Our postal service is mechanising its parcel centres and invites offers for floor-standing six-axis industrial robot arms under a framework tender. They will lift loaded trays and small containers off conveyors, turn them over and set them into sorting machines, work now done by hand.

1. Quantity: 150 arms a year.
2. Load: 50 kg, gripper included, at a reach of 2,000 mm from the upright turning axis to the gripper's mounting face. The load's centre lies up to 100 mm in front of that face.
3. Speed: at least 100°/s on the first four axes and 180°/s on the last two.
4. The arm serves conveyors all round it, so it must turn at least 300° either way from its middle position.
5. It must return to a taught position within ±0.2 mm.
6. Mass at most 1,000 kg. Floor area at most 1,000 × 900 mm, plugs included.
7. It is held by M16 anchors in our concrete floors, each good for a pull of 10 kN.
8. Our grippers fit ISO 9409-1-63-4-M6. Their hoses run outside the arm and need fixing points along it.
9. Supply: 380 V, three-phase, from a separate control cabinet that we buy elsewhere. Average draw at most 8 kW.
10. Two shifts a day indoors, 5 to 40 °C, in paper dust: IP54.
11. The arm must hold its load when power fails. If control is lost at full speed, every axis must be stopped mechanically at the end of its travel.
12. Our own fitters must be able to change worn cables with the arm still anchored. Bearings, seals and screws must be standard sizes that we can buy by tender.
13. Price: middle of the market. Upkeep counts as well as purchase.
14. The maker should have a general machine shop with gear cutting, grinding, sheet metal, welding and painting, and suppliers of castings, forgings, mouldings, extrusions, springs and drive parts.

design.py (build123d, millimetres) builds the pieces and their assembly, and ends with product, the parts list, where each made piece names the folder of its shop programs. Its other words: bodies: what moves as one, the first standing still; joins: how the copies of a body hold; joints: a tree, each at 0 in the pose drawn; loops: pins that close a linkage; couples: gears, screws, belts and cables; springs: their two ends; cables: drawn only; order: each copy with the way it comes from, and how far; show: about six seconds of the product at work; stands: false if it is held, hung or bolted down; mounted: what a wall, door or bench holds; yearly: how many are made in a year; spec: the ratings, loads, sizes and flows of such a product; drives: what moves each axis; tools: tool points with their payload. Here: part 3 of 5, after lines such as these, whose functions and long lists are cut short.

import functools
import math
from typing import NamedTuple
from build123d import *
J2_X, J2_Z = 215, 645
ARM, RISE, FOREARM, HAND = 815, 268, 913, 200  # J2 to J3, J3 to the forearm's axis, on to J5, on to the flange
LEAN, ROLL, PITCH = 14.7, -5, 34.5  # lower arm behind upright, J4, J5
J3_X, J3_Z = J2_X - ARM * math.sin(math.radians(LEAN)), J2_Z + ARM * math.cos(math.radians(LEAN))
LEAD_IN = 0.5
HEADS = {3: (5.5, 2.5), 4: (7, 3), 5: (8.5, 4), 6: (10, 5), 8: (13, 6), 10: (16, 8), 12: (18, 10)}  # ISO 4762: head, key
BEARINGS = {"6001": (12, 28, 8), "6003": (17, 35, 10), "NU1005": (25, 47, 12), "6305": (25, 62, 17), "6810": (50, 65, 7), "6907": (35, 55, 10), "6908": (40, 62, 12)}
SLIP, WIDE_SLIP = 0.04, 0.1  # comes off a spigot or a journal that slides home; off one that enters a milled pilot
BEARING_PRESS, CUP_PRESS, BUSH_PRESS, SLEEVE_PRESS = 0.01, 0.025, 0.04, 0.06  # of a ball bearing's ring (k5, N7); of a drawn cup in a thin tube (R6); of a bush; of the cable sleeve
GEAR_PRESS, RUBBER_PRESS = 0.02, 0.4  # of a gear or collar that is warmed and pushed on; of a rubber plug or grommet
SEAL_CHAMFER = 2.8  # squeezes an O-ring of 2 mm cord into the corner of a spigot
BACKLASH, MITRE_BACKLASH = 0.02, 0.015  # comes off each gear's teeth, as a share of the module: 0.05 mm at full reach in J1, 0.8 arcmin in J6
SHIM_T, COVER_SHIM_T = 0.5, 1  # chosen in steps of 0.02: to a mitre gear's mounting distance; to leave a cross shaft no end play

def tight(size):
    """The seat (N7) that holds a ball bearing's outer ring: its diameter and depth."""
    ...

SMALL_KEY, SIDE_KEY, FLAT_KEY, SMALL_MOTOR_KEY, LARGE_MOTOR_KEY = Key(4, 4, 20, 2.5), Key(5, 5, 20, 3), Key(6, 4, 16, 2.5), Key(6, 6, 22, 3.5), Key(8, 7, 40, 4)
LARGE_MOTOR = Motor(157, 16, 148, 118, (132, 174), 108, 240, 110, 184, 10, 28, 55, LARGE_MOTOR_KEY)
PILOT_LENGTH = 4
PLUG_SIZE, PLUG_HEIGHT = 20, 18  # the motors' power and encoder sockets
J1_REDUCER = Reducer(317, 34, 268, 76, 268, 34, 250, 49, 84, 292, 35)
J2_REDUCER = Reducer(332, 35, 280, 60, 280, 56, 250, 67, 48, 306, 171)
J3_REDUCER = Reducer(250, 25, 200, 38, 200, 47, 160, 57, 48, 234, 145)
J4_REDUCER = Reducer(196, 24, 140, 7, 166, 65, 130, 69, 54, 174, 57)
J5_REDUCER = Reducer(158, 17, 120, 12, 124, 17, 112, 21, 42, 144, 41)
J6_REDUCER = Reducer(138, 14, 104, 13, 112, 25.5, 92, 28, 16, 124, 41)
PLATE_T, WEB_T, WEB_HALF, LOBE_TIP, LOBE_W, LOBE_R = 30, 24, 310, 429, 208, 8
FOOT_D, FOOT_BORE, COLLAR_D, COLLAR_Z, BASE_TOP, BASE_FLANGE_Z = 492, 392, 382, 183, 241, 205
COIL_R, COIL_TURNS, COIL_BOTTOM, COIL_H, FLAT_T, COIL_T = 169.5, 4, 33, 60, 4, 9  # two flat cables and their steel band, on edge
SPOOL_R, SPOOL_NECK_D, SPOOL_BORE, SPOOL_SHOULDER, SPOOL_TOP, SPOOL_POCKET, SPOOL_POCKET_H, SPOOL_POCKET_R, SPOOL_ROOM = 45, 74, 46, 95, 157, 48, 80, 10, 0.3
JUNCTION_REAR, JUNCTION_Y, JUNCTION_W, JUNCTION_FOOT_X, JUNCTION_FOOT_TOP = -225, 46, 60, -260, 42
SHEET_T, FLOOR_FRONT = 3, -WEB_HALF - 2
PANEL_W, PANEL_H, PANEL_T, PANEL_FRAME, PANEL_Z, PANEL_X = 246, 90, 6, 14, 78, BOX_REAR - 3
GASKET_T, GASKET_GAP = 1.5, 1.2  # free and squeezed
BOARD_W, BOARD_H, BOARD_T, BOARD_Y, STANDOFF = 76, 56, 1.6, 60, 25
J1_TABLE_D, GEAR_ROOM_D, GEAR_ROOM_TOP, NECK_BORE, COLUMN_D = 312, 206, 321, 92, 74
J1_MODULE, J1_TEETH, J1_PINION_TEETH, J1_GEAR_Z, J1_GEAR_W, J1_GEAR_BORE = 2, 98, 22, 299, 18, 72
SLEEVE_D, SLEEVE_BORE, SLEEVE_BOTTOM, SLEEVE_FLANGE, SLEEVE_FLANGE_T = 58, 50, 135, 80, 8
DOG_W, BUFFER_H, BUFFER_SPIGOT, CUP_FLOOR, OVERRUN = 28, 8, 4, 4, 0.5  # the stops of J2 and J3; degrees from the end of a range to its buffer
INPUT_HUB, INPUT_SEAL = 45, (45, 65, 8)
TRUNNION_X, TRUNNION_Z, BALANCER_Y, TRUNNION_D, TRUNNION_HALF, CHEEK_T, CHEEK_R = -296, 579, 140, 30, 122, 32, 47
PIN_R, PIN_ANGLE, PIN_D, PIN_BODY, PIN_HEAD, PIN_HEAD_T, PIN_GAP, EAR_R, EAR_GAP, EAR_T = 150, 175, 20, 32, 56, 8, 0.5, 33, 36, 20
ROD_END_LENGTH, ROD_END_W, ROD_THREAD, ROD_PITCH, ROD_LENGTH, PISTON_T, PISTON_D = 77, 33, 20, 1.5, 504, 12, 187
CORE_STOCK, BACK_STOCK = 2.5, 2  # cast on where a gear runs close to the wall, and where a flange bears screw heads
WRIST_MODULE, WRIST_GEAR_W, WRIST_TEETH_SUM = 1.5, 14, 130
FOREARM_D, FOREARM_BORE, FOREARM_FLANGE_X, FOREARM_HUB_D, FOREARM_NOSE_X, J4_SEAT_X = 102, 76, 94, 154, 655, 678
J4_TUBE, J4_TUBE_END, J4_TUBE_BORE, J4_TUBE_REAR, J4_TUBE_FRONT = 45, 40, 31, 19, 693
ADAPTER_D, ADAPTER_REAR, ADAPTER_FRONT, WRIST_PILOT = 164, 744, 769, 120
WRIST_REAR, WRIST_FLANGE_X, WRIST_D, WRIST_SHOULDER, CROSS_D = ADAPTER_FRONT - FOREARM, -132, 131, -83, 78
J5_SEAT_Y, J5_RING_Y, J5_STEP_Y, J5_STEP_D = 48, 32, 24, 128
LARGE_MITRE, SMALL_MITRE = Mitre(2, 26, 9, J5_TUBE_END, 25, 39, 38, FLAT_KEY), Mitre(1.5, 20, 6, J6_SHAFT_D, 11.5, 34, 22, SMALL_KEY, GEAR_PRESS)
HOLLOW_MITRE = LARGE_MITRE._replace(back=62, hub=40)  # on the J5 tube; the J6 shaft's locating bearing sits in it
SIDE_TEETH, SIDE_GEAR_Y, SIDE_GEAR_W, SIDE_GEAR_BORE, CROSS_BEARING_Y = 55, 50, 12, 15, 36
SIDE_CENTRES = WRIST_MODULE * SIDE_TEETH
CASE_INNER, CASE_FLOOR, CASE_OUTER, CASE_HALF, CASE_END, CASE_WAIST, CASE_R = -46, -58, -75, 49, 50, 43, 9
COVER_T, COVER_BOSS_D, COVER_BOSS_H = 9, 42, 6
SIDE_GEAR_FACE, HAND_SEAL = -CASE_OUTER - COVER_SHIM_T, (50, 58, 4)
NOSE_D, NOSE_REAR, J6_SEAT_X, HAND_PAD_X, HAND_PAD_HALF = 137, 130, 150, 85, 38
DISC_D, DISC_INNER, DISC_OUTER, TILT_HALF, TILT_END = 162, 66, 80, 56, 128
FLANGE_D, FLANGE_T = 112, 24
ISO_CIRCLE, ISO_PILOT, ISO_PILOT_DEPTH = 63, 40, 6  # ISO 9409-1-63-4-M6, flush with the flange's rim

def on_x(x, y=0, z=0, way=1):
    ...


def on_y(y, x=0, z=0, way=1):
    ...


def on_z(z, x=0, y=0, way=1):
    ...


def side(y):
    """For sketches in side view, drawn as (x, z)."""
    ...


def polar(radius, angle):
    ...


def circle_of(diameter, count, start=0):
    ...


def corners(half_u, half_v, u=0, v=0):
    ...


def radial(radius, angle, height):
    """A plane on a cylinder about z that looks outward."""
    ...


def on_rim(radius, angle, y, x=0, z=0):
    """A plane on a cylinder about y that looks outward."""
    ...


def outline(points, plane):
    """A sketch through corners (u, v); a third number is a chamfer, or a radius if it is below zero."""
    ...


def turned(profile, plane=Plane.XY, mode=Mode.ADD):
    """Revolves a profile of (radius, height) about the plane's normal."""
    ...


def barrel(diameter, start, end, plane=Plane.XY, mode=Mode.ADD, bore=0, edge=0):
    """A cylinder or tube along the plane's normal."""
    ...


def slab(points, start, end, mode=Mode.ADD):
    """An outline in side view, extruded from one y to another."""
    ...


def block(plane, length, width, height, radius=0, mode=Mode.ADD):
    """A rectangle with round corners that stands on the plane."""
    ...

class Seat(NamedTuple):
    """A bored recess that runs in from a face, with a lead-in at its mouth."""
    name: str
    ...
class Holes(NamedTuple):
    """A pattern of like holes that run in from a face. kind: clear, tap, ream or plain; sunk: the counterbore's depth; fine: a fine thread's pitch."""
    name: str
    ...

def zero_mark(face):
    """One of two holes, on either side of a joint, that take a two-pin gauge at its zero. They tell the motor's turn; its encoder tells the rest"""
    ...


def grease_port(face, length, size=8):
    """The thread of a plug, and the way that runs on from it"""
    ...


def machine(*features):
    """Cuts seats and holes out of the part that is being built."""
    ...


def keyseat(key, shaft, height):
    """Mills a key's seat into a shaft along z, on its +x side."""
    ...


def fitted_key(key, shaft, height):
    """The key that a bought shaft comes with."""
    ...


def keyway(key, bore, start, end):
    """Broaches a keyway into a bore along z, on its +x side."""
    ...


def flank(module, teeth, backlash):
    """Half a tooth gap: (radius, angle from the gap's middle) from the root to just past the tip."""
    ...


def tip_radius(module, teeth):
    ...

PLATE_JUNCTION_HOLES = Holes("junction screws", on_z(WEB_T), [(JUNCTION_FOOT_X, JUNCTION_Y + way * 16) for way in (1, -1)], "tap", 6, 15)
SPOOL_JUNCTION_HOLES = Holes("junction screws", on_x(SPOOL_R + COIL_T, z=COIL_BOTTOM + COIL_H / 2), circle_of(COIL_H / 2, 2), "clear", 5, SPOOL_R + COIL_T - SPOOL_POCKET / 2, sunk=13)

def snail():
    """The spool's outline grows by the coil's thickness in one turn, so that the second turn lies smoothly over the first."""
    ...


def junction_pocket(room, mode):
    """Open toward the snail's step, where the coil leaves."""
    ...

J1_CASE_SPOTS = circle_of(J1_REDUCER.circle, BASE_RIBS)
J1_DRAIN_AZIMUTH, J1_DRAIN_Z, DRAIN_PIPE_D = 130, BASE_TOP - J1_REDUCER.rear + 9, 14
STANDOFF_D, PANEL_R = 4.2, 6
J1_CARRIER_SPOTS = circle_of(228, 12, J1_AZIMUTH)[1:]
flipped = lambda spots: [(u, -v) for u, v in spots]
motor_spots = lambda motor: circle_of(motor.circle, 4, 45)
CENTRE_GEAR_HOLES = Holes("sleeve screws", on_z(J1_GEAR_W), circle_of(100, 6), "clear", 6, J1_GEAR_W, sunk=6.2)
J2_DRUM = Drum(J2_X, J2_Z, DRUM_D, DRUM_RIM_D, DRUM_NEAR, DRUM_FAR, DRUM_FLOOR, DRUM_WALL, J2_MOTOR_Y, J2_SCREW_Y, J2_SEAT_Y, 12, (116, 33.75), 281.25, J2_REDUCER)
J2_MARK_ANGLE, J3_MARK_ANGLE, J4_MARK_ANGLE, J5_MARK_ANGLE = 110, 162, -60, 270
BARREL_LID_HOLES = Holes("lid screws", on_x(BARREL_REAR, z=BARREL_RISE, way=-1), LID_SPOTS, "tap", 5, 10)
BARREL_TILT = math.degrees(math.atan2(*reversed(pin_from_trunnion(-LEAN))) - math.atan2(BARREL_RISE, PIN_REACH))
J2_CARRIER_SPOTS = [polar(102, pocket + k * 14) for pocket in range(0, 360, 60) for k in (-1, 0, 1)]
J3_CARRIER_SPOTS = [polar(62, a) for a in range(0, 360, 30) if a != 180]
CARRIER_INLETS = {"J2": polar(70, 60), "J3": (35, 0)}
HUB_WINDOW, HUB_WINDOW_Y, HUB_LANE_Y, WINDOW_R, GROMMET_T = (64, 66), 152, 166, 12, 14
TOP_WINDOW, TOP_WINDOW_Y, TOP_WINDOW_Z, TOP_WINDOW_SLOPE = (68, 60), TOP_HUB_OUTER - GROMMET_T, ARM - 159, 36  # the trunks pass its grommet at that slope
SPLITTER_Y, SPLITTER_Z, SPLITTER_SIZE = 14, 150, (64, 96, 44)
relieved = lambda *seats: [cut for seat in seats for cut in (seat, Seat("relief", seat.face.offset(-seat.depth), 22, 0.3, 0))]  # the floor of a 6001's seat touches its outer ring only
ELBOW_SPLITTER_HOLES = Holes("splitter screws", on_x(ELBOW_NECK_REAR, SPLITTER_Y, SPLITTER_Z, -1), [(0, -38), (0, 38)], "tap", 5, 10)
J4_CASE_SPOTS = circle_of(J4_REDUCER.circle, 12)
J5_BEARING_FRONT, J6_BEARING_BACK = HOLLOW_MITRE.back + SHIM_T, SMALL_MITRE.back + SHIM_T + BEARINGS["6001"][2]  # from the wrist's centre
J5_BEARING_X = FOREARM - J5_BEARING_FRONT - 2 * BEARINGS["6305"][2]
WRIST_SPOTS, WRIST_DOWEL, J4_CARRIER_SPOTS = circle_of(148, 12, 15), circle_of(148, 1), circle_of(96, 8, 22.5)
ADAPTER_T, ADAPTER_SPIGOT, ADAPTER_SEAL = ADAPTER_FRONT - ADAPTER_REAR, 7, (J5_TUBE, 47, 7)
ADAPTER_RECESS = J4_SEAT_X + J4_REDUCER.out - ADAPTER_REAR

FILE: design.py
ADAPTER_PROFILE = [
    (20, ADAPTER_RECESS), (J4_REDUCER.carrier / 2, ADAPTER_RECESS), (J4_REDUCER.carrier / 2, 0, LEAD_IN), (ADAPTER_D / 2, 0, LEAD_IN), (ADAPTER_D / 2, ADAPTER_T, LEAD_IN),
    ((WRIST_PILOT - WIDE_SLIP) / 2, ADAPTER_T), ((WRIST_PILOT - WIDE_SLIP) / 2, ADAPTER_T + ADAPTER_SPIGOT, LEAD_IN), (ADAPTER_SEAL[1] / 2, ADAPTER_T + ADAPTER_SPIGOT, LEAD_IN),
    (ADAPTER_SEAL[1] / 2, ADAPTER_T + ADAPTER_SPIGOT - 8), (20, ADAPTER_T + ADAPTER_SPIGOT - 8),
]
ADAPTER_CARRIER_HOLES = Holes("carrier screws", on_z(ADAPTER_T + ADAPTER_SPIGOT), J4_CARRIER_SPOTS, "clear", 8, ADAPTER_T + ADAPTER_SPIGOT - ADAPTER_RECESS, sunk=12)
ADAPTER_WRIST_HOLES = Holes("wrist screws", on_z(ADAPTER_T), WRIST_SPOTS, "tap", 8, 15)
ADAPTER_DOWEL_HOLE = Holes("dowel", on_z(ADAPTER_T), WRIST_DOWEL, "ream", 6, 9.5)
ADAPTER_PORT, ADAPTER_MARK = grease_port(radial(ADAPTER_D / 2, -90, ADAPTER_T / 2), ADAPTER_D / 2 - 19), zero_mark(radial(ADAPTER_D / 2, J4_MARK_ANGLE, 6))


def make_adapter_ring():
    with BuildPart() as part:
        turned(ADAPTER_PROFILE)
        machine(ADAPTER_CARRIER_HOLES, ADAPTER_WRIST_HOLES, ADAPTER_DOWEL_HOLE, *ADAPTER_PORT, ADAPTER_MARK)
    return part.part


SPACER_LENGTH = J5_BEARING_X - ADAPTER_FRONT - ADAPTER_SPIGOT - SLIP / 2  # faced to the measured depth
SPACER_PROFILE = [(26.5, 0), (BEARINGS["6305"][1] / 2 - 0.05, 0, LEAD_IN), (BEARINGS["6305"][1] / 2 - 0.05, SPACER_LENGTH, LEAD_IN), (26.5, SPACER_LENGTH)]


def make_bearing_sleeve():
    with BuildPart() as part:
        turned(SPACER_PROFILE)
    return part.part


# ================================================================ wrist
J5_CASE_SPOTS, JOURNAL_SHOULDER, HAND_SEAL_Y = circle_of(J5_REDUCER.circle, 12, 15), CASE_INNER + 1, CASE_FLOOR + BEARINGS["6810"][2]
WRIST_HOLLOW_END, WRIST_BOSS_END, THROAT, MITRE_PASSAGE = WRIST_SHOULDER - 14, WRIST_SHOULDER - 27, 6, 33
WRIST_REAR_SEATS = [
    Seat("adapter pilot", on_x(WRIST_REAR, way=-1), WRIST_PILOT, ADAPTER_SPIGOT + 1, SEAL_CHAMFER),
    Seat("shaft bearings", on_x(WRIST_BOSS_END, way=-1), BEARINGS["6305"][1], -J5_BEARING_FRONT - WRIST_BOSS_END),
    Seat("mitre passage", on_x(-J5_BEARING_FRONT, way=-1), 56, THROAT, 0),
]
WRIST_REDUCER_SEAT = Seat("reducer pilot", on_y(J5_SEAT_Y), J5_REDUCER.pilot, J5_REDUCER.rear + 1)
WRIST_CROSS_SEATS = [
    Seat("cross shaft bearing", on_y(CASE_FLOOR, way=-1), tight("6003")[0], -CASE_FLOOR - CROSS_BEARING_Y),
    Seat("mitre passage", on_y(-CROSS_BEARING_Y, way=-1), MITRE_PASSAGE, THROAT, 0),
]
WRIST_FLANGE_HOLES = Holes("adapter screws", on_x(WRIST_FLANGE_X), WRIST_SPOTS, "clear", 8, WRIST_FLANGE_X - WRIST_REAR)
WRIST_DOWEL_HOLE = Holes("dowel", on_x(WRIST_REAR, way=-1), WRIST_DOWEL, "ream", 6, 7.5)
WRIST_BACK_D = WRIST_D + 2  # the flange's back is faced down to it, under the screws' heads
WRIST_REDUCER_HOLES = Holes("reducer screws", on_y(J5_SEAT_Y), J5_CASE_SPOTS, "tap", 5, 10)
WRIST_JOURNAL = BEARINGS["6810"][0] - SLIP / 2  # the J5 reducer locates the hand, so its second bearing floats on this journal
WRIST_GREASE_HOLE = Holes("grease plug", on_z(-CROSS_D / 2, way=-1), [(0, 0)], "tap", 8, 10, through=True)  # grease goes in here, through the side case, and out at the hand's plug
WRIST_MARK = zero_mark(on_rim(J5_REDUCER.flange / 2, J5_MARK_ANGLE, J5_SEAT_Y - 6))


@functools.cache
def wrist_body_form():
    along, across, neck, back = on_x(0), on_y(0), CROSS_D / 2, WRIST_FLANGE_X + BACK_STOCK
    with BuildPart() as part:
        turned([(0, WRIST_REAR), (ADAPTER_D / 2, WRIST_REAR), (ADAPTER_D / 2, back), (WRIST_D / 2, back), (WRIST_D / 2, WRIST_SHOULDER, -7), (neck - 0.5, WRIST_SHOULDER, -8), (neck - 0.5, 0), (0, 0)], along)
        turned([
            (0, CASE_FLOOR), (WRIST_JOURNAL / 2, CASE_FLOOR, LEAD_IN), (WRIST_JOURNAL / 2, JOURNAL_SHOULDER), (27, JOURNAL_SHOULDER), (27, CASE_INNER + 3), (neck, CASE_INNER + 3), (neck, J5_STEP_Y, -6),
            (J5_STEP_D / 2, J5_STEP_Y, -3), (J5_STEP_D / 2, J5_RING_Y), (J5_REDUCER.flange / 2, J5_RING_Y, -3), (J5_REDUCER.flange / 2, J5_SEAT_Y), (0, J5_SEAT_Y),
        ], across)
        turned([
            (0, WRIST_REAR), (55, WRIST_REAR), (55, WRIST_HOLLOW_END, -6), (neck, WRIST_HOLLOW_END, -4), (neck, WRIST_BOSS_END), (29, WRIST_BOSS_END), (29, -J5_BEARING_FRONT - 2),
            (26, -J5_BEARING_FRONT - 2), (26, THROAT - J5_BEARING_FRONT), (29.5, THROAT - J5_BEARING_FRONT), (29.5, -22), (21, -14), (0, -14),
        ], along, Mode.SUBTRACT)
        turned([(0, -CROSS_BEARING_Y), (14, -CROSS_BEARING_Y), (14, THROAT - CROSS_BEARING_Y), (20, THROAT - CROSS_BEARING_Y), (30, -14), (30, J5_SEAT_Y), (0, J5_SEAT_Y)], across, Mode.SUBTRACT)
    return part.part


def make_wrist_body():
    with BuildPart() as part:
        add(wrist_body_form())
        barrel(ADAPTER_D + 2, 0, 2 * BACK_STOCK, WRIST_FLANGE_HOLES.face, Mode.SUBTRACT, WRIST_BACK_D)
        machine(*WRIST_REAR_SEATS, WRIST_REDUCER_SEAT, *WRIST_CROSS_SEATS, WRIST_FLANGE_HOLES, WRIST_DOWEL_HOLE, WRIST_REDUCER_HOLES, WRIST_GREASE_HOLE, WRIST_MARK)
    return part.part


# The side case in side view, and its holes as (z, -x) on a face that looks toward -y.
CASE_MIDDLE = SIDE_CENTRES / 2
CASE_HALF_OUTLINE = [(-CASE_END, CASE_HALF, -CASE_R), (CASE_MIDDLE - 14, CASE_HALF, -12), (CASE_MIDDLE, CASE_WAIST, -12), (CASE_MIDDLE + 14, CASE_HALF, -12), (SIDE_CENTRES + CASE_END, CASE_HALF, -CASE_R)]
CASE_OUTLINE = CASE_HALF_OUTLINE + [(x, -z, r) for x, z, r in reversed(CASE_HALF_OUTLINE)]
COVER_SPOTS = corners(38, 83, 0, -CASE_MIDDLE) + [(31, -CASE_MIDDLE), (-31, -CASE_MIDDLE)]
COVER_DOWELS = [(25, 44), (-25, -SIDE_CENTRES - 44)]
TILT_SPOTS, TILT_DOWELS = corners(26, 11, 0, 106), [(-10, 106), (10, 106)]
J6_CASE_SPOTS = circle_of(J6_REDUCER.circle, 12, 15)
HAND_GEAR_POCKETS = [Seat("side gear's pocket", on_y(CASE_OUTER, x, way=-1), 2 * tip_radius(WRIST_MODULE, SIDE_TEETH) + 3.5, CASE_FLOOR - CASE_OUTER, 0) for x in (0, SIDE_CENTRES)]
HAND_SIDE_SEATS = [
    Seat("wrist bearing", on_y(CASE_FLOOR, way=-1), *tight("6810")),
    Seat("lip seal", on_y(HAND_SEAL_Y, way=-1), HAND_SEAL[1], CASE_INNER - HAND_SEAL_Y, 0),
    Seat("cross shaft bearing", on_y(CASE_FLOOR, SIDE_CENTRES, way=-1), tight("6003")[0], -CASE_FLOOR - CROSS_BEARING_Y),
    Seat("mitre passage", on_y(-CROSS_BEARING_Y, SIDE_CENTRES, way=-1), MITRE_PASSAGE, CROSS_BEARING_Y - 9, 0),
]
HAND_REDUCER_SEAT = Seat("reducer pilot", on_x(J6_SEAT_X), J6_REDUCER.pilot, J6_REDUCER.rear + 1)
HAND_COVER_HOLES = Holes("cover screws", on_y(CASE_OUTER, way=-1), COVER_SPOTS, "tap", 5, 14)
HAND_COVER_DOWELS = Holes("cover dowels", on_y(CASE_OUTER, way=-1), COVER_DOWELS, "ream", 4, 8.5)
HAND_TILT_HOLES = Holes("tilt arm screws", on_y(J5_SEAT_Y), TILT_SPOTS, "tap", 8, 18)
HAND_TILT_DOWELS = Holes("tilt arm dowels", on_y(J5_SEAT_Y), TILT_DOWELS, "ream", 6, 9)
HAND_REDUCER_HOLES = Holes("reducer screws", on_x(J6_SEAT_X), J6_CASE_SPOTS, "tap", 5, 13)
HAND_GREASE_HOLE = Holes("grease plug", on_z(-HAND_PAD_HALF, 106, way=-1), [(0, 0)], "tap", 8, 18, through=True)
HAND_MARK = zero_mark(on_y(NOSE_D / 2, J6_SEAT_X - 6))
HAND_BOSS_R = 29  # round the cross shaft


@functools.cache
def hand_housing_form():
    along, cross = on_x(0), on_y(0, SIDE_CENTRES)
    with BuildPart() as part:
        slab(CASE_OUTLINE, CASE_OUTER, CASE_INNER)
        turned([(0, CASE_INNER - 1), (HAND_BOSS_R, CASE_INNER - 1), (HAND_BOSS_R, 16, -12), (0, 16)], cross)
        turned([(0, SIDE_CENTRES - 3), (27, SIDE_CENTRES - 3, -4), (36, 112), (J5_SEAT_Y - 1, NOSE_REAR), (NOSE_D / 2, NOSE_REAR, -4), (NOSE_D / 2, J6_SEAT_X), (0, J6_SEAT_X)], along)
        slab([(HAND_PAD_X, HAND_PAD_HALF, -5), (NOSE_REAR + 1, HAND_PAD_HALF), (NOSE_REAR + 1, -HAND_PAD_HALF), (HAND_PAD_X, -HAND_PAD_HALF, -5)], CASE_INNER - 1, J5_SEAT_Y)
        for pocket in HAND_GEAR_POCKETS:
            barrel(pocket.d - 2 * CORE_STOCK, CORE_STOCK - pocket.depth, 0, pocket.face, Mode.SUBTRACT)
        turned([(0, SIDE_CENTRES + 5), (21, SIDE_CENTRES + 5, -3), (23, 126), (44, 135), (44, J6_SEAT_X), (0, J6_SEAT_X)], along, Mode.SUBTRACT)
    return part.part


def make_hand_housing():
    with BuildPart() as part:
        add(hand_housing_form())
        machine(*HAND_GEAR_POCKETS, *HAND_SIDE_SEATS, HAND_REDUCER_SEAT, HAND_COVER_HOLES, HAND_COVER_DOWELS, HAND_TILT_HOLES, HAND_TILT_DOWELS, HAND_REDUCER_HOLES, HAND_GREASE_HOLE, HAND_MARK)
    return part.part


COVER_FACE = CASE_OUTER - COVER_T
COVER_HOLES = Holes("cover screws", on_y(COVER_FACE, way=-1), COVER_SPOTS, "clear", 5, COVER_T, sunk=4.5)
# One dowel locates the cover. The other only clocks it, in a slot that points at the first
COVER_DOWEL_HOLE = Holes("cover dowel", on_y(CASE_OUTER), flipped(COVER_DOWELS[:1]), "ream", HAND_COVER_DOWELS.size, 6.3)
LOCATING_DOWEL, CLOCKING_DOWEL = (place.position for place in HAND_COVER_DOWELS.places())
COVER_SLOT, COVER_SLOT_L, COVER_SLOT_W = Plane(CLOCKING_DOWEL, CLOCKING_DOWEL - LOCATING_DOWEL, (0, 1, 0)), 5.5, HAND_COVER_DOWELS.size + SLIP / 2
COVER_SEATS = relieved(*[Seat("cross shaft bearing", on_y(CASE_OUTER, x), *tight("6001")) for x in (0, SIDE_CENTRES)])
COVER_EDGE = 1.5


def make_side_cover():  # laid in flange sealant
    with BuildPart() as part:
        slab(CASE_OUTLINE, COVER_FACE, CASE_OUTER)
        chamfer(part.edges().group_by(Axis.Y)[0], COVER_EDGE)
        for x in (0, SIDE_CENTRES):
            turned([(0, 0), (COVER_BOSS_D / 2, 0), (COVER_BOSS_D / 2, COVER_BOSS_H, COVER_EDGE), (0, COVER_BOSS_H)], on_y(COVER_FACE, x, way=-1))
        machine(*COVER_SEATS, COVER_HOLES, COVER_DOWEL_HOLE)
        with BuildSketch(COVER_SLOT):
            SlotOverall(COVER_SLOT_L, COVER_SLOT_W)
        extrude(amount=-COVER_DOWEL_HOLE.depth, mode=Mode.SUBTRACT)
    return part.part


J5_CARRIER_SPOTS = [polar(42, group + k * 19) for group in (30, 150, 270) for k in (-1, 0, 1)]
TILT_SEAT = Seat("J5 carrier", on_y(DISC_INNER, way=-1), J5_REDUCER.carrier, J5_SEAT_Y + J5_REDUCER.out - DISC_INNER)
TILT_CARRIER_HOLES = Holes("carrier screws", on_y(DISC_OUTER), J5_CARRIER_SPOTS, "clear", 6, DISC_OUTER - DISC_INNER, sunk=6)
TILT_HAND_HOLES = Holes("hand screws", on_y(DISC_OUTER), TILT_SPOTS, "clear", 8, DISC_OUTER - J5_SEAT_Y, sunk=12)
TILT_DOWEL_HOLES = Holes("dowels", on_y(J5_SEAT_Y, way=-1), flipped(TILT_DOWELS), "ream", 6, 8)
TILT_MARK = zero_mark(on_rim(DISC_D / 2, J5_MARK_ANGLE, DISC_INNER + 5))


@functools.cache
def tilt_arm_form():
    with BuildPart() as part:
        turned([(0, DISC_INNER), (DISC_D / 2, DISC_INNER), (DISC_D / 2, DISC_OUTER, -4), (0, DISC_OUTER)], on_y(0))
        slab([(0, TILT_HALF), (TILT_END, TILT_HALF, -4), (TILT_END, -TILT_HALF, -4), (0, -TILT_HALF)], DISC_INNER, DISC_OUTER)
        with BuildSketch(side(J5_SEAT_Y)):
            with Locations((TILT_END / 2 + 20, 0)):
                RectangleRounded(TILT_END - 40, 2 * TILT_HALF, 4)
            Circle(DISC_D / 2 + 4, mode=Mode.SUBTRACT)
        extrude(amount=J5_SEAT_Y - DISC_INNER)
    return part.part


def make_tilt_arm():
    with BuildPart() as part:
        add(tilt_arm_form())
        machine(TILT_SEAT, TILT_CARRIER_HOLES, TILT_HAND_HOLES, TILT_DOWEL_HOLES, TILT_MARK)
    return part.part


CROSS_END, CROSS_COLLAR = -CASE_OUTER + BEARINGS["6001"][2] - 0.5, CROSS_BEARING_Y + BEARINGS["6003"][2]
CROSS_KEYS = [(SMALL_KEY, SMALL_MITRE.shaft, SMALL_MITRE.front + 11.5), (SIDE_KEY, SIDE_GEAR_BORE, (SIDE_GEAR_Y + SIDE_GEAR_FACE) / 2)]  # key, shaft, height
CROSS_JOURNAL, CROSS_SEAT, CROSS_GEAR_SEAT = (BEARINGS["6001"][0] - SLIP / 2) / 2, (BEARINGS["6003"][0] + BEARING_PRESS) / 2, (SIDE_GEAR_BORE + GEAR_PRESS) / 2
CROSS_PROFILE = [
    (0, SMALL_MITRE.front), (SMALL_MITRE.shaft / 2, SMALL_MITRE.front, LEAD_IN), (SMALL_MITRE.shaft / 2, SMALL_MITRE.back + SHIM_T), (CROSS_SEAT, SMALL_MITRE.back + SHIM_T, LEAD_IN), (CROSS_SEAT, CROSS_COLLAR),
    (11, CROSS_COLLAR), (11, SIDE_GEAR_Y), (CROSS_GEAR_SEAT, SIDE_GEAR_Y), (CROSS_GEAR_SEAT, SIDE_GEAR_FACE, 0.3), (CROSS_JOURNAL, SIDE_GEAR_FACE), (CROSS_JOURNAL, CROSS_END, LEAD_IN), (0, CROSS_END),
]


def make_cross_shaft():
    with BuildPart() as part:
        turned(CROSS_PROFILE)
        for seat in CROSS_KEYS:
            keyseat(*seat)
    return part.part


J6_CARRIER_SPOTS, TOOL_SPOTS = circle_of(64, 8, 22.5), circle_of(98, 12)
FLANGE_PILOT = J6_SEAT_X + J6_REDUCER.out - HAND + FLANGE_T
FLANGE_PROFILE = [
    (0, FLANGE_PILOT), (J6_REDUCER.carrier / 2, FLANGE_PILOT), (J6_REDUCER.carrier / 2, 0, LEAD_IN), (FLANGE_D / 2, 0, LEAD_IN),
    (FLANGE_D / 2, FLANGE_T, 1), (ISO_PILOT / 2, FLANGE_T, LEAD_IN), (ISO_PILOT / 2, FLANGE_T - ISO_PILOT_DEPTH), (0, FLANGE_T - ISO_PILOT_DEPTH),
]
FLANGE_CARRIER_HOLES = Holes("carrier screws", on_z(FLANGE_T), J6_CARRIER_SPOTS, "clear", 6, FLANGE_T - FLANGE_PILOT, sunk=14.5)
FLANGE_ISO_HOLES = Holes("ISO 9409 screws", on_z(FLANGE_T), circle_of(ISO_CIRCLE, 4, 45), "tap", 6, FLANGE_T - FLANGE_PILOT, through=True)
FLANGE_ISO_DOWEL = Holes("ISO 9409 dowel", on_z(FLANGE_T), circle_of(ISO_CIRCLE, 1), "ream", 6, 7)
FLANGE_TOOL_HOLES = Holes("tool screws", on_z(FLANGE_T), TOOL_SPOTS[1:], "tap", 6, 12)
FLANGE_TOOL_DOWEL = Holes("tool dowel", on_z(FLANGE_T), TOOL_SPOTS[:1], "ream", 6, 10)
FLANGE_MARK = zero_mark(radial(FLANGE_D / 2, -90, 5))


def make_tool_flange():
    with BuildPart() as part:
        turned(FLANGE_PROFILE)
        machine(FLANGE_CARRIER_HOLES, FLANGE_TOOL_HOLES, FLANGE_TOOL_DOWEL, FLANGE_ISO_HOLES, FLANGE_ISO_DOWEL, FLANGE_MARK)
    return part.part


# ================================================================ bought parts
def make_screw(size, length):  # ISO 4762
    head, key = HEADS[size]
    with BuildPart() as part:
        turned([(0, -length), (size / 2, -length, min(0.6, 0.12 * size)), (size / 2, 0), (head / 2, 0), (head / 2, size, size / 10), (0, size)])
        with BuildSketch(on_z(size)):
            RegularPolygon(key / 2, 6, major_radius=False)
        extrude(amount=-0.55 * size, mode=Mode.SUBTRACT)
    return part.part


def make_set_screw(size, length):  # ISO 4026
    with BuildPart() as part:
        turned([(0, -length), (size / 2, -length, min(0.6, 0.12 * size)), (size / 2, 0), (0, 0)])
        with BuildSketch():
            RegularPolygon(size / 4, 6, major_radius=False)
        extrude(amount=-0.39 * length, mode=Mode.SUBTRACT)
    return part.part


ROD_NUT = (30, 18, 24)  # ISO 10511: across flats, height of the hexagon, height


def make_rod_nut():
    with BuildPart() as part:
        with BuildSketch():
            RegularPolygon(ROD_NUT[0] / 2, 6, major_radius=False)
            Circle(ROD_THREAD / 2, mode=Mode.SUBTRACT)
        extrude(amount=ROD_NUT[1])
        turned([(ROD_THREAD / 2, ROD_NUT[1]), (14, ROD_NUT[1]), (12, ROD_NUT[2]), (ROD_THREAD / 2, ROD_NUT[2])])
    return part.part


NIPPLE_STUD = 5.5


def make_grease_nipple():  # DIN 71412 A, M6
    with BuildPart() as part:
        turned([(0, -NIPPLE_STUD), (3, -NIPPLE_STUD, LEAD_IN), (3, 3), (2.2, 5), (3.25, 7.5), (2, 10), (0, 10)])
        with BuildSketch():
            RegularPolygon(3.5, 6, major_radius=False)
        extrude(amount=3)
    return part.part


def make_buffer(stop):  # its steel core is drawn as part of it
    spigot = stop.buffer / 2 - stop.cup_wall + RUBBER_PRESS / 2
    with BuildPart() as part:
        turned([(0, -BUFFER_SPIGOT), (spigot, -BUFFER_SPIGOT, LEAD_IN), (spigot, 0), (stop.buffer / 2, 0), (stop.buffer / 2, BUFFER_H, -2), (0, BUFFER_H)])
    return part.part


def make_dowel(diameter, length):  # ISO 2338
    with BuildPart() as part:
        turned([(0, 0), (diameter / 2, 0, diameter / 10), (diameter / 2, length, diameter / 10), (0, length)])
    return part.part


def make_key(key):  # DIN 6885 A
    with BuildPart() as part:
        with BuildSketch():
            SlotOverall(key.length - SLIP, key.width - SLIP / 2)
        extrude(amount=key.height)
    return part.part


def make_circlip(clip):  # DIN 471
    inside = clip.groove / 2
    with BuildPart() as part:
        with BuildSketch():
            with Locations((-clip.back / 4, 0)):
                Circle(inside + 0.75 * clip.back)
            with Locations((inside, 0)):
                RectangleRounded(2 * clip.lug, 3 * clip.lug, clip.eye)
                Rectangle(3 * clip.lug, clip.lug, mode=Mode.SUBTRACT)
            Circle(inside, mode=Mode.SUBTRACT)
            with Locations([(inside + clip.eye, way * clip.lug) for way in (1, -1)]):
                Circle(clip.eye / 2, mode=Mode.SUBTRACT)
        extrude(amount=clip.thick)
    return part.part


def make_ring(bore, outside, width):
    """A bush, needle bearing, shim or washer."""
    with BuildPart() as part:
        turned([(bore / 2, 0), (outside / 2, 0, min(0.3, (outside - bore) / 8)), (outside / 2, width, min(0.3, (outside - bore) / 8)), (bore / 2, width)])
    return part.part


STANDOFF_HOLE = Holes("board screw", on_z(STANDOFF), [(0, 0)], "tap", 3, 9)


def make_standoff():
    with BuildPart() as part:
        barrel(STANDOFF_D, 0, STANDOFF)
        machine(STANDOFF_HOLE)
    return part.part


def raceway(bore, outside, width, gap=0):
    """Where a ball bearing's rings part. The row of balls is drawn as a rib in the outer ring, which runs in the inner ring's groove"""
    land, floor = (bore / 2 + share * (outside - bore) + gap for share in (0.16, 0.09))
    first, last = width / 4 + gap, 3 * width / 4 - gap
    return [(land, 0), (land, first), (floor, first), (floor, last), (land, last), (land, width)]


def make_inner_ring(bore, outside, width, plain=False):
    """A roller bearing's (NU) is plain, so that it floats along the rollers."""
    track = raceway(bore, outside, width)
    with BuildPart() as part:
        turned([(bore / 2, 0, 0.3), *([(track[2][0], 0), (track[2][0], width)] if plain else track), (bore / 2, width, 0.3)])
    return part.part


def make_outer_ring(bore, outside, width):
    with BuildPart() as part:
        turned([(outside / 2, 0, 0.3), (outside / 2, width, 0.3), *reversed(raceway(bore, outside, width, 0.1))])
    return part.part


def make_lip_seal(bore, outside, width):  # DIN 3760 A
    inner, outer = bore / 2, outside / 2
    with BuildPart() as part:
        turned([(inner + 1, 0), (outer, 0), (outer, width, 0.3), (outer - 1.8, width), (outer - 1.8, 2), (inner + 2.6, 2), (inner + 2.2, width - 1.5), (inner, width - 1.5), (inner, width - 3)])
    return part.part


O_CORD, O_GROOVE = 2, (2.8, 1.55)


def make_o_ring(middle):
    with BuildPart() as part:
        Torus(middle / 2, O_CORD / 2)
    return part.part


def o_ring_groove(middle, height, way):
    """A face groove that is sunk from that height, up or down."""
    barrel(middle + O_GROOVE[0], *sorted((height, height + way * O_GROOVE[1])), mode=Mode.SUBTRACT, bore=middle - O_GROOVE[0])


def motor_rotor_profile(motor, gap=0):
    """Shaft, magnet core, brake disc and encoder disc; with a gap, the room that they turn in."""
    shaft, core, disc = motor.shaft / 2 + 2 + gap / 10, motor.body / 4 + gap, motor.cap / 2 - 9 + gap
    core_end, brake, encoder = 8 - motor.fins[0], -sum(motor.fins) / 2, 18 - motor.length
    steps = [(-motor.flange - 10, core_end, core), (brake + 3, brake - 3, disc), (encoder + 1, encoder - 1, disc - 6)]
    points = [(shaft, PILOT_LENGTH + 1)]
    for front, back, radius in steps:
        points += [(shaft, front + gap), (radius, front + gap), (radius, back - gap), (shaft, back - gap)]
    return [(0, PILOT_LENGTH + 1), *points[:-1], (0, points[-1][1])]


def motor_plugs(motor):
    """The middles of the power and the encoder socket, on the motor's +x side."""
    return [(motor.body / 2 + PLUG_HEIGHT / 2 + 1, 0, back - motor.fins[0]) for back in (42, 14)]


motor_seal = lambda motor: motor.pilot + 6
motor_flange_holes = lambda motor: Holes("flange screws", on_z(-motor.flange, way=-1), motor_spots(motor), "clear", motor.screw, motor.flange)


def screw_head(plane, size):
    """A screw that is part of a bought unit."""
    barrel(HEADS[size][0], 0, size, plane, edge=size / 10)
    extrude(outline(circle_of(1.15 * HEADS[size][1], 6), plane.offset(size)), size / 2, dir=-plane.z_dir, mode=Mode.SUBTRACT)


def make_motor_case(motor):
    large = motor is LARGE_MOTOR
    body, cap, (fin_front, fin_back) = motor.body / 2, motor.cap / 2, motor.fins
    band = body + 3 * large
    with BuildPart() as part:
        with BuildSketch():
            RectangleRounded(motor.frame, motor.frame, 3)
            Circle(motor.circle / 2 + 1.2 * motor.screw, mode=Mode.INTERSECT)
        extrude(amount=-motor.flange)
        rear = [(band - 9, -fin_back), (band - 9, -fin_back - 12, 2), (cap + 4, -fin_back - 12), (cap + 4, -fin_back - 24, 2), (cap, -fin_back - 24)] if large else [(cap, -fin_back - 4)]
        turned([(0, PILOT_LENGTH), ((motor.pilot - SLIP) / 2, PILOT_LENGTH, LEAD_IN), ((motor.pilot - SLIP) / 2, -1), (body - 1, -1), (body - 1, -fin_front), (band, -fin_front), (band, -fin_back, 2), *rear, (cap, -motor.length, 2), (0, -motor.length)])
        for angle in range(45, 360, 90):
            if large:  # lugs of the tie screws
                lug = on_z(-motor.ribs, *polar(body + 3, angle), -1)
                block(Plane(Rot(0, 0, angle) * Pos(body - 1, 0, -motor.ribs)), 21, 18, 52, 7)
                screw_head(lug, 6)
            else:  # ribs beside the flange screws
                block(Plane(Rot(0, 0, angle) * Pos(body + 2, 0, -motor.ribs)), 2 * (motor.circle / 2 - body) - 2, 25, motor.ribs - 1, 3)
                barrel(13, -motor.ribs, -motor.flange, on_z(0, *polar(motor.circle / 2, angle)), Mode.SUBTRACT)
        slots = [group + k * 5.5 for group in (60, 180, 300) for k in range(-5, 6)] if large else range(0, 360, 9)
        with BuildSketch(on_z(-fin_back - 1)):
            for angle in slots:
                with Locations(polar(band, angle)):
                    Rectangle(8 + 3 * large, 3.4, rotation=angle)
        extrude(amount=fin_back - fin_front, mode=Mode.SUBTRACT)
        if large:  # the encoder cap's seam, and a way through the finned band to each tie screw
            barrel(motor.cap + 2, 30 - motor.length, 31 - motor.length, mode=Mode.SUBTRACT, bore=motor.cap - 2)
            for angle in range(45, 360, 90):
                block(Plane(Rot(0, 0, angle) * Pos(band, 0, -fin_back - 1)), 8, 14, fin_back - fin_front + 1, 2, Mode.SUBTRACT)
        for angle in (60, 180, 300):  # the encoder cap's screws
            lug = on_z(-fin_back - (24 if large else 10), *polar(cap + (9 if large else 2), angle), -1)
            barrel(14 if large else 9, -16, 0, lug)
            screw_head(lug, 6 if large else 4)
        for x, _, z in motor_plugs(motor):
            block(on_x(x - PLUG_HEIGHT / 2 - 4, z=z), PLUG_SIZE, PLUG_SIZE + 4, PLUG_HEIGHT + 4, 4)
        turned(motor_rotor_profile(motor, 0.5), mode=Mode.SUBTRACT)
        o_ring_groove(motor_seal(motor), 0, -1)
        machine(motor_flange_holes(motor))
    return part.part


END_HOLE = Holes("end screw", on_z(LARGE_MOTOR.shaft_length), [(0, 0)], "tap", 8, 20)


def make_motor_rotor(motor):
    shaft = (motor.shaft - 0.01) / 2
    with BuildPart() as part:
        turned(motor_rotor_profile(motor))
        turned([(0, 0), (shaft, 0), (shaft, motor.shaft_length, 1), (0, motor.shaft_length)])
        fitted_key(motor.key, motor.shaft, 9 + motor.key.length / 2)
        if motor is LARGE_MOTOR:
            machine(END_HOLE)
    return part.part


REDUCERS = {"J1": J1_REDUCER, "J2": J2_REDUCER, "J3": J3_REDUCER, "J4": J4_REDUCER, "J5": J5_REDUCER, "J6": J6_REDUCER}
J1_CARRIER_FOOT = 2 - J1_REDUCER.rear
CASE_HOLES = {
    "J1": Holes("case", on_z(0, way=-1), J1_CASE_SPOTS, "tap", 12, 24),
    "J2": Holes("case", on_z(0, way=-1), circle_of(J2_REDUCER.circle, 16), "tap", 12, 25),
    "J3": Holes("case", on_z(0, way=-1), circle_of(J3_REDUCER.circle, 16), "tap", 10, J3_REDUCER.thick, through=True),
    "J4": Holes("case", on_z(0, way=-1), J4_CASE_SPOTS, "tap", 6, 14),
    "J5": Holes("case", on_z(J5_REDUCER.thick), J5_CASE_SPOTS, "clear", 5, J5_REDUCER.thick, sunk=9),
    "J6": Holes("case", on_z(J6_REDUCER.thick), J6_CASE_SPOTS, "clear", 5, J6_REDUCER.thick),
}
CARRIER_HOLES = {
    "J1": Holes("carrier", on_z(J1_CARRIER_FOOT, way=-1), flipped(J1_CARRIER_SPOTS), "clear", 12, J1_REDUCER.out - J1_CARRIER_FOOT),
    "J2": Holes("carrier", on_z(J2_REDUCER.out), J2_CARRIER_SPOTS, "tap", 12, 24),
    "J3": Holes("carrier", on_z(J3_REDUCER.out), J3_CARRIER_SPOTS, "tap", 10, 24),
    "J4": Holes("carrier", on_z(J4_REDUCER.out), J4_CARRIER_SPOTS, "tap", 8, 18),
    "J5": Holes("carrier", on_z(J5_REDUCER.out), J5_CARRIER_SPOTS, "tap", 6, 13),
    "J6": Holes("carrier", on_z(J6_REDUCER.out), J6_CARRIER_SPOTS, "tap", 6, 13),
}
case_seal = lambda reducer: reducer.pilot + 7
CARRIER_SEALS = {"J1": J1_TABLE_D - 7, "J4": 118, "J5": 60, "J6": 40}  # the O-rings in the faces of the carriers that are bored through
END_CAP = Seat("end cap", on_z(J6_REDUCER.out), 22, 4.5, 0.3)  # shuts the J6 carrier's bore, so that the grease stays in with the tool flange off

# Each main reducer is flushed from one side of its discs to the other: J1 from the turret ring's plugs down to its case's drain, J2 and J3 from the carrier to the drum's drain
J1_DRAIN = Holes("drain", radial(J1_REDUCER.pilot / 2, J1_DRAIN_AZIMUTH, J1_DRAIN_Z - BASE_TOP), [(0, 0)], "tap", 10, (J1_REDUCER.pilot - J1_REDUCER.carrier) / 2 + 1, through=True)
CASE_PORTS = {"J1": [J1_DRAIN]}
CARRIER_PORTS = {axis: grease_port(on_z(REDUCERS[axis].out, *inlet), REDUCERS[axis].out + REDUCERS[axis].rear, 10) for axis, inlet in CARRIER_INLETS.items()}


def pin_ring(reducer, gap=0):
    """The case's inside: two main bearings with the ring of pins between them."""
    radius, first, last = reducer.carrier / 2 - gap, -reducer.rear + (reducer.rear + reducer.front) / 3, reducer.front - (reducer.rear + reducer.front) / 3
    return [(radius, first - gap), (radius - 3, first - gap), (radius - 3, last + gap), (radius, last + gap)]


def make_reducer_case(axis):
    r = REDUCERS[axis]
    nose = [(r.nose / 2, r.thick), (r.nose / 2, r.front, LEAD_IN)] if r.front > r.thick else []
    with BuildPart() as part:
        turned([(r.carrier / 2 + 0.1, -r.rear), ((r.pilot - WIDE_SLIP) / 2, -r.rear, 1), ((r.pilot - WIDE_SLIP) / 2, 0), (r.flange / 2, 0, LEAD_IN), (r.flange / 2, r.thick, LEAD_IN), *nose, (r.carrier / 2 + 0.1, r.front), *reversed(pin_ring(r, -0.1))])
        o_ring_groove(case_seal(r), 0, 1)
        machine(CASE_HOLES[axis], *CASE_PORTS.get(axis, []))
    return part.part


def make_reducer_carrier(axis):
    r = REDUCERS[axis]
    rim, bore = (r.carrier - WIDE_SLIP) / 2, r.bore / 2 + 0.1
    table = [(rim, r.front + 2), ((J1_TABLE_D - WIDE_SLIP) / 2, r.front + 2), ((J1_TABLE_D - WIDE_SLIP) / 2, r.out, 1)] if axis == "J1" else [(rim, r.out, LEAD_IN)]
    middle = [(0, r.out), (0, r.out - 10), (bore, r.out - 10)] if axis in ("J2", "J3") else [(bore, r.out), (bore, 3.1), (bore + 2, 3.1), (bore + 2, -0.1), (bore, -0.1)]
    with BuildPart() as part:
        turned([(bore, 2 - r.rear), (rim, 2 - r.rear), *pin_ring(r, WIDE_SLIP / 2), *table, *middle])
        if axis in CARRIER_SEALS:
            o_ring_groove(CARRIER_SEALS[axis], r.out, -1)
        if axis == "J6":
            machine(END_CAP)
        machine(CARRIER_HOLES[axis], *CARRIER_PORTS.get(axis, []))
    return part.part


DRAIN_PIPE_STUD, DRAIN_PIPE_HEX = 7, (17, 7)  # across flats, height
DRAIN_PIPE_LENGTH = (COLLAR_D - J1_REDUCER.pilot) / 2 + 2 + DRAIN_PIPE_HEX[1]
DRAIN_PIPE_MOUTH = Holes("grease plug", on_z(DRAIN_PIPE_LENGTH), [(0, 0)], "tap", J1_DRAIN.size, 13)


def make_drain_pipe():  # leads J1's drain out through the base's wall
    with BuildPart() as part:
        turned([(0, -DRAIN_PIPE_STUD), (J1_DRAIN.size / 2, -DRAIN_PIPE_STUD, LEAD_IN), (J1_DRAIN.size / 2, 0), (DRAIN_PIPE_D / 2, 0), (DRAIN_PIPE_D / 2, DRAIN_PIPE_LENGTH), (0, DRAIN_PIPE_LENGTH)])
        with BuildSketch(on_z(DRAIN_PIPE_LENGTH)):
            RegularPolygon(DRAIN_PIPE_HEX[0] / 2, 6, major_radius=False)
        extrude(amount=-DRAIN_PIPE_HEX[1])
        barrel(6, -DRAIN_PIPE_STUD, DRAIN_PIPE_LENGTH, mode=Mode.SUBTRACT)
        machine(DRAIN_PIPE_MOUTH)
    return part.part


input_collar = lambda r: [(r.bore / 2, 0), (r.bore / 2 + 2, 0), (r.bore / 2 + 2, 3), (r.bore / 2, 3)]
J1_INPUT_TOP, SLEEVE_SEAL = J1_GEAR_Z - BASE_TOP, (SLEEVE_D, 72, 8)
J1_INPUT_HOLES = Holes("centre gear", on_z(J1_INPUT_TOP), CENTRE_GEAR_HOLES.spots, "tap", 6, 8, through=True)


def make_j1_input():
    r, bore, spigot = J1_REDUCER, SLEEVE_D / 2 + 1, (J1_GEAR_BORE - SLIP) / 2
    with BuildPart() as part:
        turned([
            (SLEEVE_SEAL[1] / 2, J1_CARRIER_FOOT), (r.bore / 2, J1_CARRIER_FOOT), *input_collar(r), (r.bore / 2, J1_INPUT_TOP - 8), (58, J1_INPUT_TOP - 8), (58, J1_INPUT_TOP), (spigot, J1_INPUT_TOP),
            (spigot, J1_INPUT_TOP + 6, LEAD_IN), (bore, J1_INPUT_TOP + 6), (bore, J1_CARRIER_FOOT + SLEEVE_SEAL[2]), (SLEEVE_SEAL[1] / 2, J1_CARRIER_FOOT + SLEEVE_SEAL[2]),
        ])
        machine(J1_INPUT_HOLES)
    return part.part


def input_gear_end(drum):
    """From the motor's face to the middle of the reducer's first stage."""
    return LARGE_MOTOR.shaft_length + (74 if drum is J2_DRUM else 44)


def make_input_gear(drum):
    """The input gear of J2 or J3, measured from the motor's face."""
    shaft, end, bore = LARGE_MOTOR.shaft_length, input_gear_end(drum), LARGE_MOTOR.shaft / 2
    with BuildPart() as part:
        turned([(bore, PILOT_LENGTH + 2, LEAD_IN), (INPUT_HUB / 2, PILOT_LENGTH + 2, 1), (INPUT_HUB / 2, end, 1), (4.5, end), (4.5, shaft), (bore, shaft)])
        keyway(LARGE_MOTOR_KEY, LARGE_MOTOR.shaft, 0, shaft - 2)
    return part.part


J4_SOCKET = (J4_TUBE_FRONT - J4_SEAT_X - 28, J4_TUBE_FRONT - J4_SEAT_X + 1)


def make_j4_input():
    r, (mouth, floor) = J4_REDUCER, J4_SOCKET
    with BuildPart() as part:
        turned([(J4_TUBE_END / 2, mouth, LEAD_IN), (r.bore / 2, mouth), *input_collar(r), (r.bore / 2, r.out - 4), (J4_TUBE_BORE / 2, r.out - 4), (J4_TUBE_BORE / 2, floor), (J4_TUBE_END / 2, floor)])
        keyway(FLAT_KEY, J4_TUBE_END, mouth, floor - 2)
    return part.part


def make_input_shaft(r, mitre, seat):
    """The input shaft of J5 or J6, with its square-ended key (DIN 6885 B); seat is the reducer's distance from the mitre pair's apex."""
    key, shaft, front, shoulder = mitre.key, mitre.shaft / 2 - 0.01 * (not mitre.press), mitre.front - seat, mitre.back + SHIM_T - seat
    end = r.out - 1 - END_CAP.depth * (r is J6_REDUCER)
    with BuildPart() as part:
        turned([(0, front), (shaft, front, LEAD_IN), (shaft, shoulder), (r.bore / 2, shoulder), *input_collar(r), (r.bore / 2, end), (0, end)])
        block(on_x(mitre.shaft / 2 - key.sunk, z=(mitre.front + mitre.back) / 2 - seat), mitre.back - mitre.front - 2, key.width - SLIP, key.height)
    return part.part


def make_shim(bore, outside, thick, key=None):
    """A shim ring; one that goes on over a key is notched for it."""
    with BuildPart() as part:
        barrel(outside, 0, thick, bore=bore + WIDE_SLIP)
        if key:
            keyway(key, bore, 0, thick)
    return part.part


def mitre_set_screw(mitre):
    return Holes("set screw", radial(mitre.hub / 2, 90, mitre.back - 4), [(0, 0)], "tap", 5, (mitre.hub - mitre.shaft) / 2 + 1, through=True)


HOLLOW_MITRE_SEAT = Seat("J6 shaft bearing", on_z(HOLLOW_MITRE.front, way=-1), tight("6001")[0], J6_BEARING_BACK - HOLLOW_MITRE.front)


def make_mitre_gear(mitre, *features):
    """A straight mitre gear with its apex at the origin and its first tooth on +x."""
    module, teeth, face, shaft, front, back, hub, key, press = mitre
    bore = shaft - press
    cone = module * teeth / math.sqrt(2)
    share = 1 - face / cone
    at = lambda height, scale=1: (scale * (cone + height) / math.sqrt(2), scale * (cone - height) / math.sqrt(2))
    half = flank(module, teeth * math.sqrt(2), MITRE_BACKLASH * module)
    gap = [polar(r, a) for r, a in half] + [polar(r, -a) for r, a in reversed(half)]
    with BuildPart() as tool:
        loft([outline([((u - cone) * scale, v * scale) for u, v in gap], Plane(Vector(1, 0, 1) * (scale * cone / math.sqrt(2)), (1, 0, -1), (1, 0, 1))) for scale in (share - 0.1, 1.1)], ruled=True)
    with BuildPart() as part:
        toe, heel = at(-1.6 * module, share), at(-1.6 * module)
        turned([(bore / 2, front), (toe[0], front), toe, at(module, share), at(module), heel, (hub / 2, heel[1]), (hub / 2, back, LEAD_IN), (bore / 2, back, LEAD_IN)])
        add([tool.part.moved(Rot(0, 0, (k + 0.5) * 360 / teeth)) for k in range(teeth)], mode=Mode.SUBTRACT)
        keyway(key, shaft, front - 1, back)
        machine(*features)
    return part.part


ROD_END_HOLE = Holes("rod", on_x(-ROD_END_LENGTH, way=-1), [(0, 0)], "tap", ROD_THREAD, 30, fine=ROD_PITCH)
BALL_D, BALL_W, BALL_SPACER_D, ROD_EYE_D, ROD_EYE_W, ROD_END_FLATS = 29, 16, 27, 53, 13, 30


def make_rod_end():  # ISO 12240-4, size 20
    with BuildPart() as part:
        barrel(ROD_EYE_D, -ROD_EYE_W / 2, ROD_EYE_W / 2, on_y(0), edge=1.5)
        turned([(0, -ROD_END_LENGTH), (17, -ROD_END_LENGTH, 1), (17, 10 - ROD_END_LENGTH, 1), (13.5, 10 - ROD_END_LENGTH), (13.5, -38), (6, -22), (0, -22)], on_x(0))
        for way in (1, -1):
            block(on_y(way * ROD_END_FLATS / 2, -ROD_END_LENGTH, way=way), ROD_EYE_D, ROD_EYE_D / 2, 5, mode=Mode.SUBTRACT)
        Sphere((BALL_D + SLIP) / 2, rotation=(90, 0, 0), mode=Mode.SUBTRACT)
        machine(ROD_END_HOLE)
    return part.part


def make_rod_end_ball():  # with its two spacers; the seals and the PTFE liner are left off
    with BuildPart() as part:
        Sphere(BALL_D / 2)
        for way in (1, -1):
            barrel(BALL_SPACER_D, BALL_W / 2, ROD_END_W / 2, on_z(0, way=way))
        barrel(PIN_D, -EAR_GAP, EAR_GAP, mode=Mode.SUBTRACT)
    return part.part


def make_plug(diameter, length):
    """A rubber blanking plug or end cap for a hole of that diameter; its ribs are left off"""
    radius = (diameter + RUBBER_PRESS) / 2
    with BuildPart() as part:
        turned([(0, 0), (radius, 0), (radius, -length, 0.8), (radius - 3, -length), (radius - 3, -3), (0, -3)])
    return part.part


socket_holes = lambda socket: Holes("socket screws", on_z(4), corners(socket[2] / 2 - 5, socket[2] / 2 - 5), "clear", 4, 4)


def make_socket(socket):  # the gasket that it comes with is drawn as part of its flange
    _, shell, flange = socket
    with BuildPart() as part:
        block(Plane.XY, flange, flange, 4, 4)
        turned([(0, -20), (shell / 2, -20, 1), (shell / 2, 0), (shell / 2 - 4, 0), (shell / 2 - 4, 22, 1), (shell / 2 - 6, 22), (shell / 2 - 6, 8), (0, 8)])
        block(on_z(8, shell / 2 - 6.5), 3, 3, 12)
        machine(socket_holes(socket))
    return part.part


LOCK_WASHER, CABLE_LUG, CABLE_LUG_END, CRIMP_D = (5.3, 10, 0.6), (5.3, 10, 0.8), 16, 4.4  # DIN 6798 A; DIN 46234


def make_cable_lug():
    bore, outside, thick = CABLE_LUG
    with BuildPart() as part:
        barrel(outside, 0, thick, bore=bore)
        block(on_z(0, CABLE_LUG_END / 2 - 1), CABLE_LUG_END / 2, CRIMP_D - 1, thick)
        barrel(CRIMP_D, CABLE_LUG_END / 2, CABLE_LUG_END, on_x(0, z=CRIMP_D / 2 - 0.1), bore=2.3)
    return part.part


TRUNK_D, TRUNK_SIGNAL_D, CLAMP_SPAN, CLAMP_H = 15, 10, 14, 26
CLAMP_HOLE = Holes("clamp screw", on_z(CLAMP_H), [(0, 0)], "clear", 6, CLAMP_H)


def make_cable_clamp():  # its two halves are drawn as one
    with BuildPart() as part:
        block(Plane.XY, 24, 2 * CLAMP_SPAN + 24, CLAMP_H, 3)
        for y, diameter in ((CLAMP_SPAN, TRUNK_D), (-CLAMP_SPAN, TRUNK_SIGNAL_D)):
            barrel(diameter - 0.3, -13, 13, on_x(0, y, CLAMP_H / 2), Mode.SUBTRACT)
        machine(CLAMP_HOLE)
    return part.part


# cable: diameter, (y, z) at the base's junction, (x, y) in the sleeve of J1
LANES = {
    "J1 power": (9, (26, 86), (-16, -8)), "J1 encoder": (6, (66, 62), (-7, -1)), "J2 power": (10, (28, 64), (3, -16)), "J2 encoder": (6, (66, 87), (15, -8)),
    "power trunk": (TRUNK_D, (42, 77), (-9, 12)), "signal trunk": (TRUNK_SIGNAL_D, (62, 75), (12, 11)),
}
JUNCTION_FRONT = COIL_T / 2 + 1 - COIL_R
JUNCTION_FOOT_HOLES = Holes("plate screws", on_z(JUNCTION_FOOT_TOP), PLATE_JUNCTION_HOLES.spots, "clear", 6, JUNCTION_FOOT_TOP - WEB_T)
JUNCTION_INSERTS = Holes("inserts", on_x(SPOOL_POCKET / 2, z=COIL_BOTTOM + COIL_H / 2), SPOOL_JUNCTION_HOLES.spots, "tap", 5, 12)


def make_base_junction():  # the coil's outer end: the flat cables and their band are potted in it, and the six round cables plug into its back
    rear, heel, front = JUNCTION_FOOT_X - 10, JUNCTION_FOOT_X + 10, JUNCTION_REAR + 5
    with BuildPart() as part:
        block(on_z(COIL_BOTTOM, (JUNCTION_REAR + JUNCTION_FRONT) / 2, JUNCTION_Y), JUNCTION_FRONT - JUNCTION_REAR, JUNCTION_W, COIL_H, 1)
        slab([(rear, WEB_T), (heel, WEB_T), (heel, COIL_BOTTOM), (front, COIL_BOTTOM), (front, JUNCTION_FOOT_TOP), (rear, JUNCTION_FOOT_TOP)], JUNCTION_Y - JUNCTION_W / 2 + 4, JUNCTION_Y + JUNCTION_W / 2 - 4)
        machine(JUNCTION_FOOT_HOLES)
    return part.part


def make_spool_junction():  # the coil's inner end; the six round cables plug into its top
    with BuildPart() as part:
        extrude(snail(), COIL_H, dir=(0, 0, 1))
        junction_pocket(0, Mode.INTERSECT)
        machine(JUNCTION_INSERTS)
    return part.part


def make_sleeve_grommet():
    with BuildPart() as part:
        barrel(SLEEVE_BORE + RUBBER_PRESS, 0, GROMMET_T)
        for diameter, _, middle in LANES.values():
            barrel(diameter, 0, GROMMET_T, on_z(0, *middle), Mode.SUBTRACT)
    return part.part


def make_hub_grommet():
    with BuildPart() as part:
        block(Plane.XY, *(size + RUBBER_PRESS for size in HUB_WINDOW), GROMMET_T, WINDOW_R)
        for x, diameter in ((CLAMP_SPAN, TRUNK_D), (-CLAMP_SPAN, TRUNK_SIGNAL_D)):
            barrel(diameter, 0, GROMMET_T, on_z(0, x, HUB_LANE_Y - HUB_WINDOW_Y), Mode.SUBTRACT)
    return part.part


def make_window_grommet():
    run, rise = polar(1, TOP_WINDOW_SLOPE)
    with BuildPart() as part:
        block(Plane.XY, *(size + RUBBER_PRESS for size in TOP_WINDOW), GROMMET_T, WINDOW_R)
        for y, diameter in ((CLAMP_SPAN, TRUNK_D), (-CLAMP_SPAN, TRUNK_SIGNAL_D)):
            barrel(diameter, -30, 30, Plane((0, y, GROMMET_T / 2), (0, 1, 0), (run, 0, rise)), Mode.SUBTRACT)
    return part.part


SPLITTER_HOLES = Holes("splitter screws", on_z(6), ELBOW_SPLITTER_HOLES.spots, "clear", 5, 6)


def make_splitter():  # the trunks' cores are spliced inside it to the leads of the four motors
    height, width, depth = SPLITTER_SIZE
    with BuildPart() as part:
        block(Plane.XY, height / 2, width - 8, 6, 5)
        block(Plane.XY, height, width - 32, depth, 6)
        machine(SPLITTER_HOLES)
    return part.part


# ================================================================ where the links and units lie
HOME = Location()
ON_ARM = Pos(J2_X, 0, J2_Z) * Rot(0, -LEAN, 0)
ON_ELBOW = Pos(J3_X, 0, J3_Z)
ON_FOREARM = ON_ELBOW * on_x(0, z=RISE).location
ON_WRIST = ON_ELBOW * Pos(FOREARM, 0, RISE) * Rot(ROLL, 0, 0)
ON_HAND = ON_WRIST * Rot(0, PITCH, 0)
ON_BARREL = Pos(TRUNNION_X, BALANCER_Y, TRUNNION_Z) * Rot(0, -BARREL_TILT, 0)
ON_PANEL = on_x(PANEL_X - GASKET_GAP, z=PANEL_Z, way=-1).location
ON_FLOOR, ON_TRAY = Pos(0, 0, WEB_T - SHEET_T), Pos(0, 0, WEB_T)
ON_BOARD = ON_PANEL * Pos(0, BOARD_Y, PANEL_T - STANDOFF) * Rot(180, 0, 0)
ON_ADAPTER = ON_WRIST * on_x(ADAPTER_REAR - FOREARM).location
ON_FLANGE = ON_HAND * on_x(HAND - FLANGE_T).location
ON_LID = ON_BARREL * BARREL_LID_HOLES.face.location
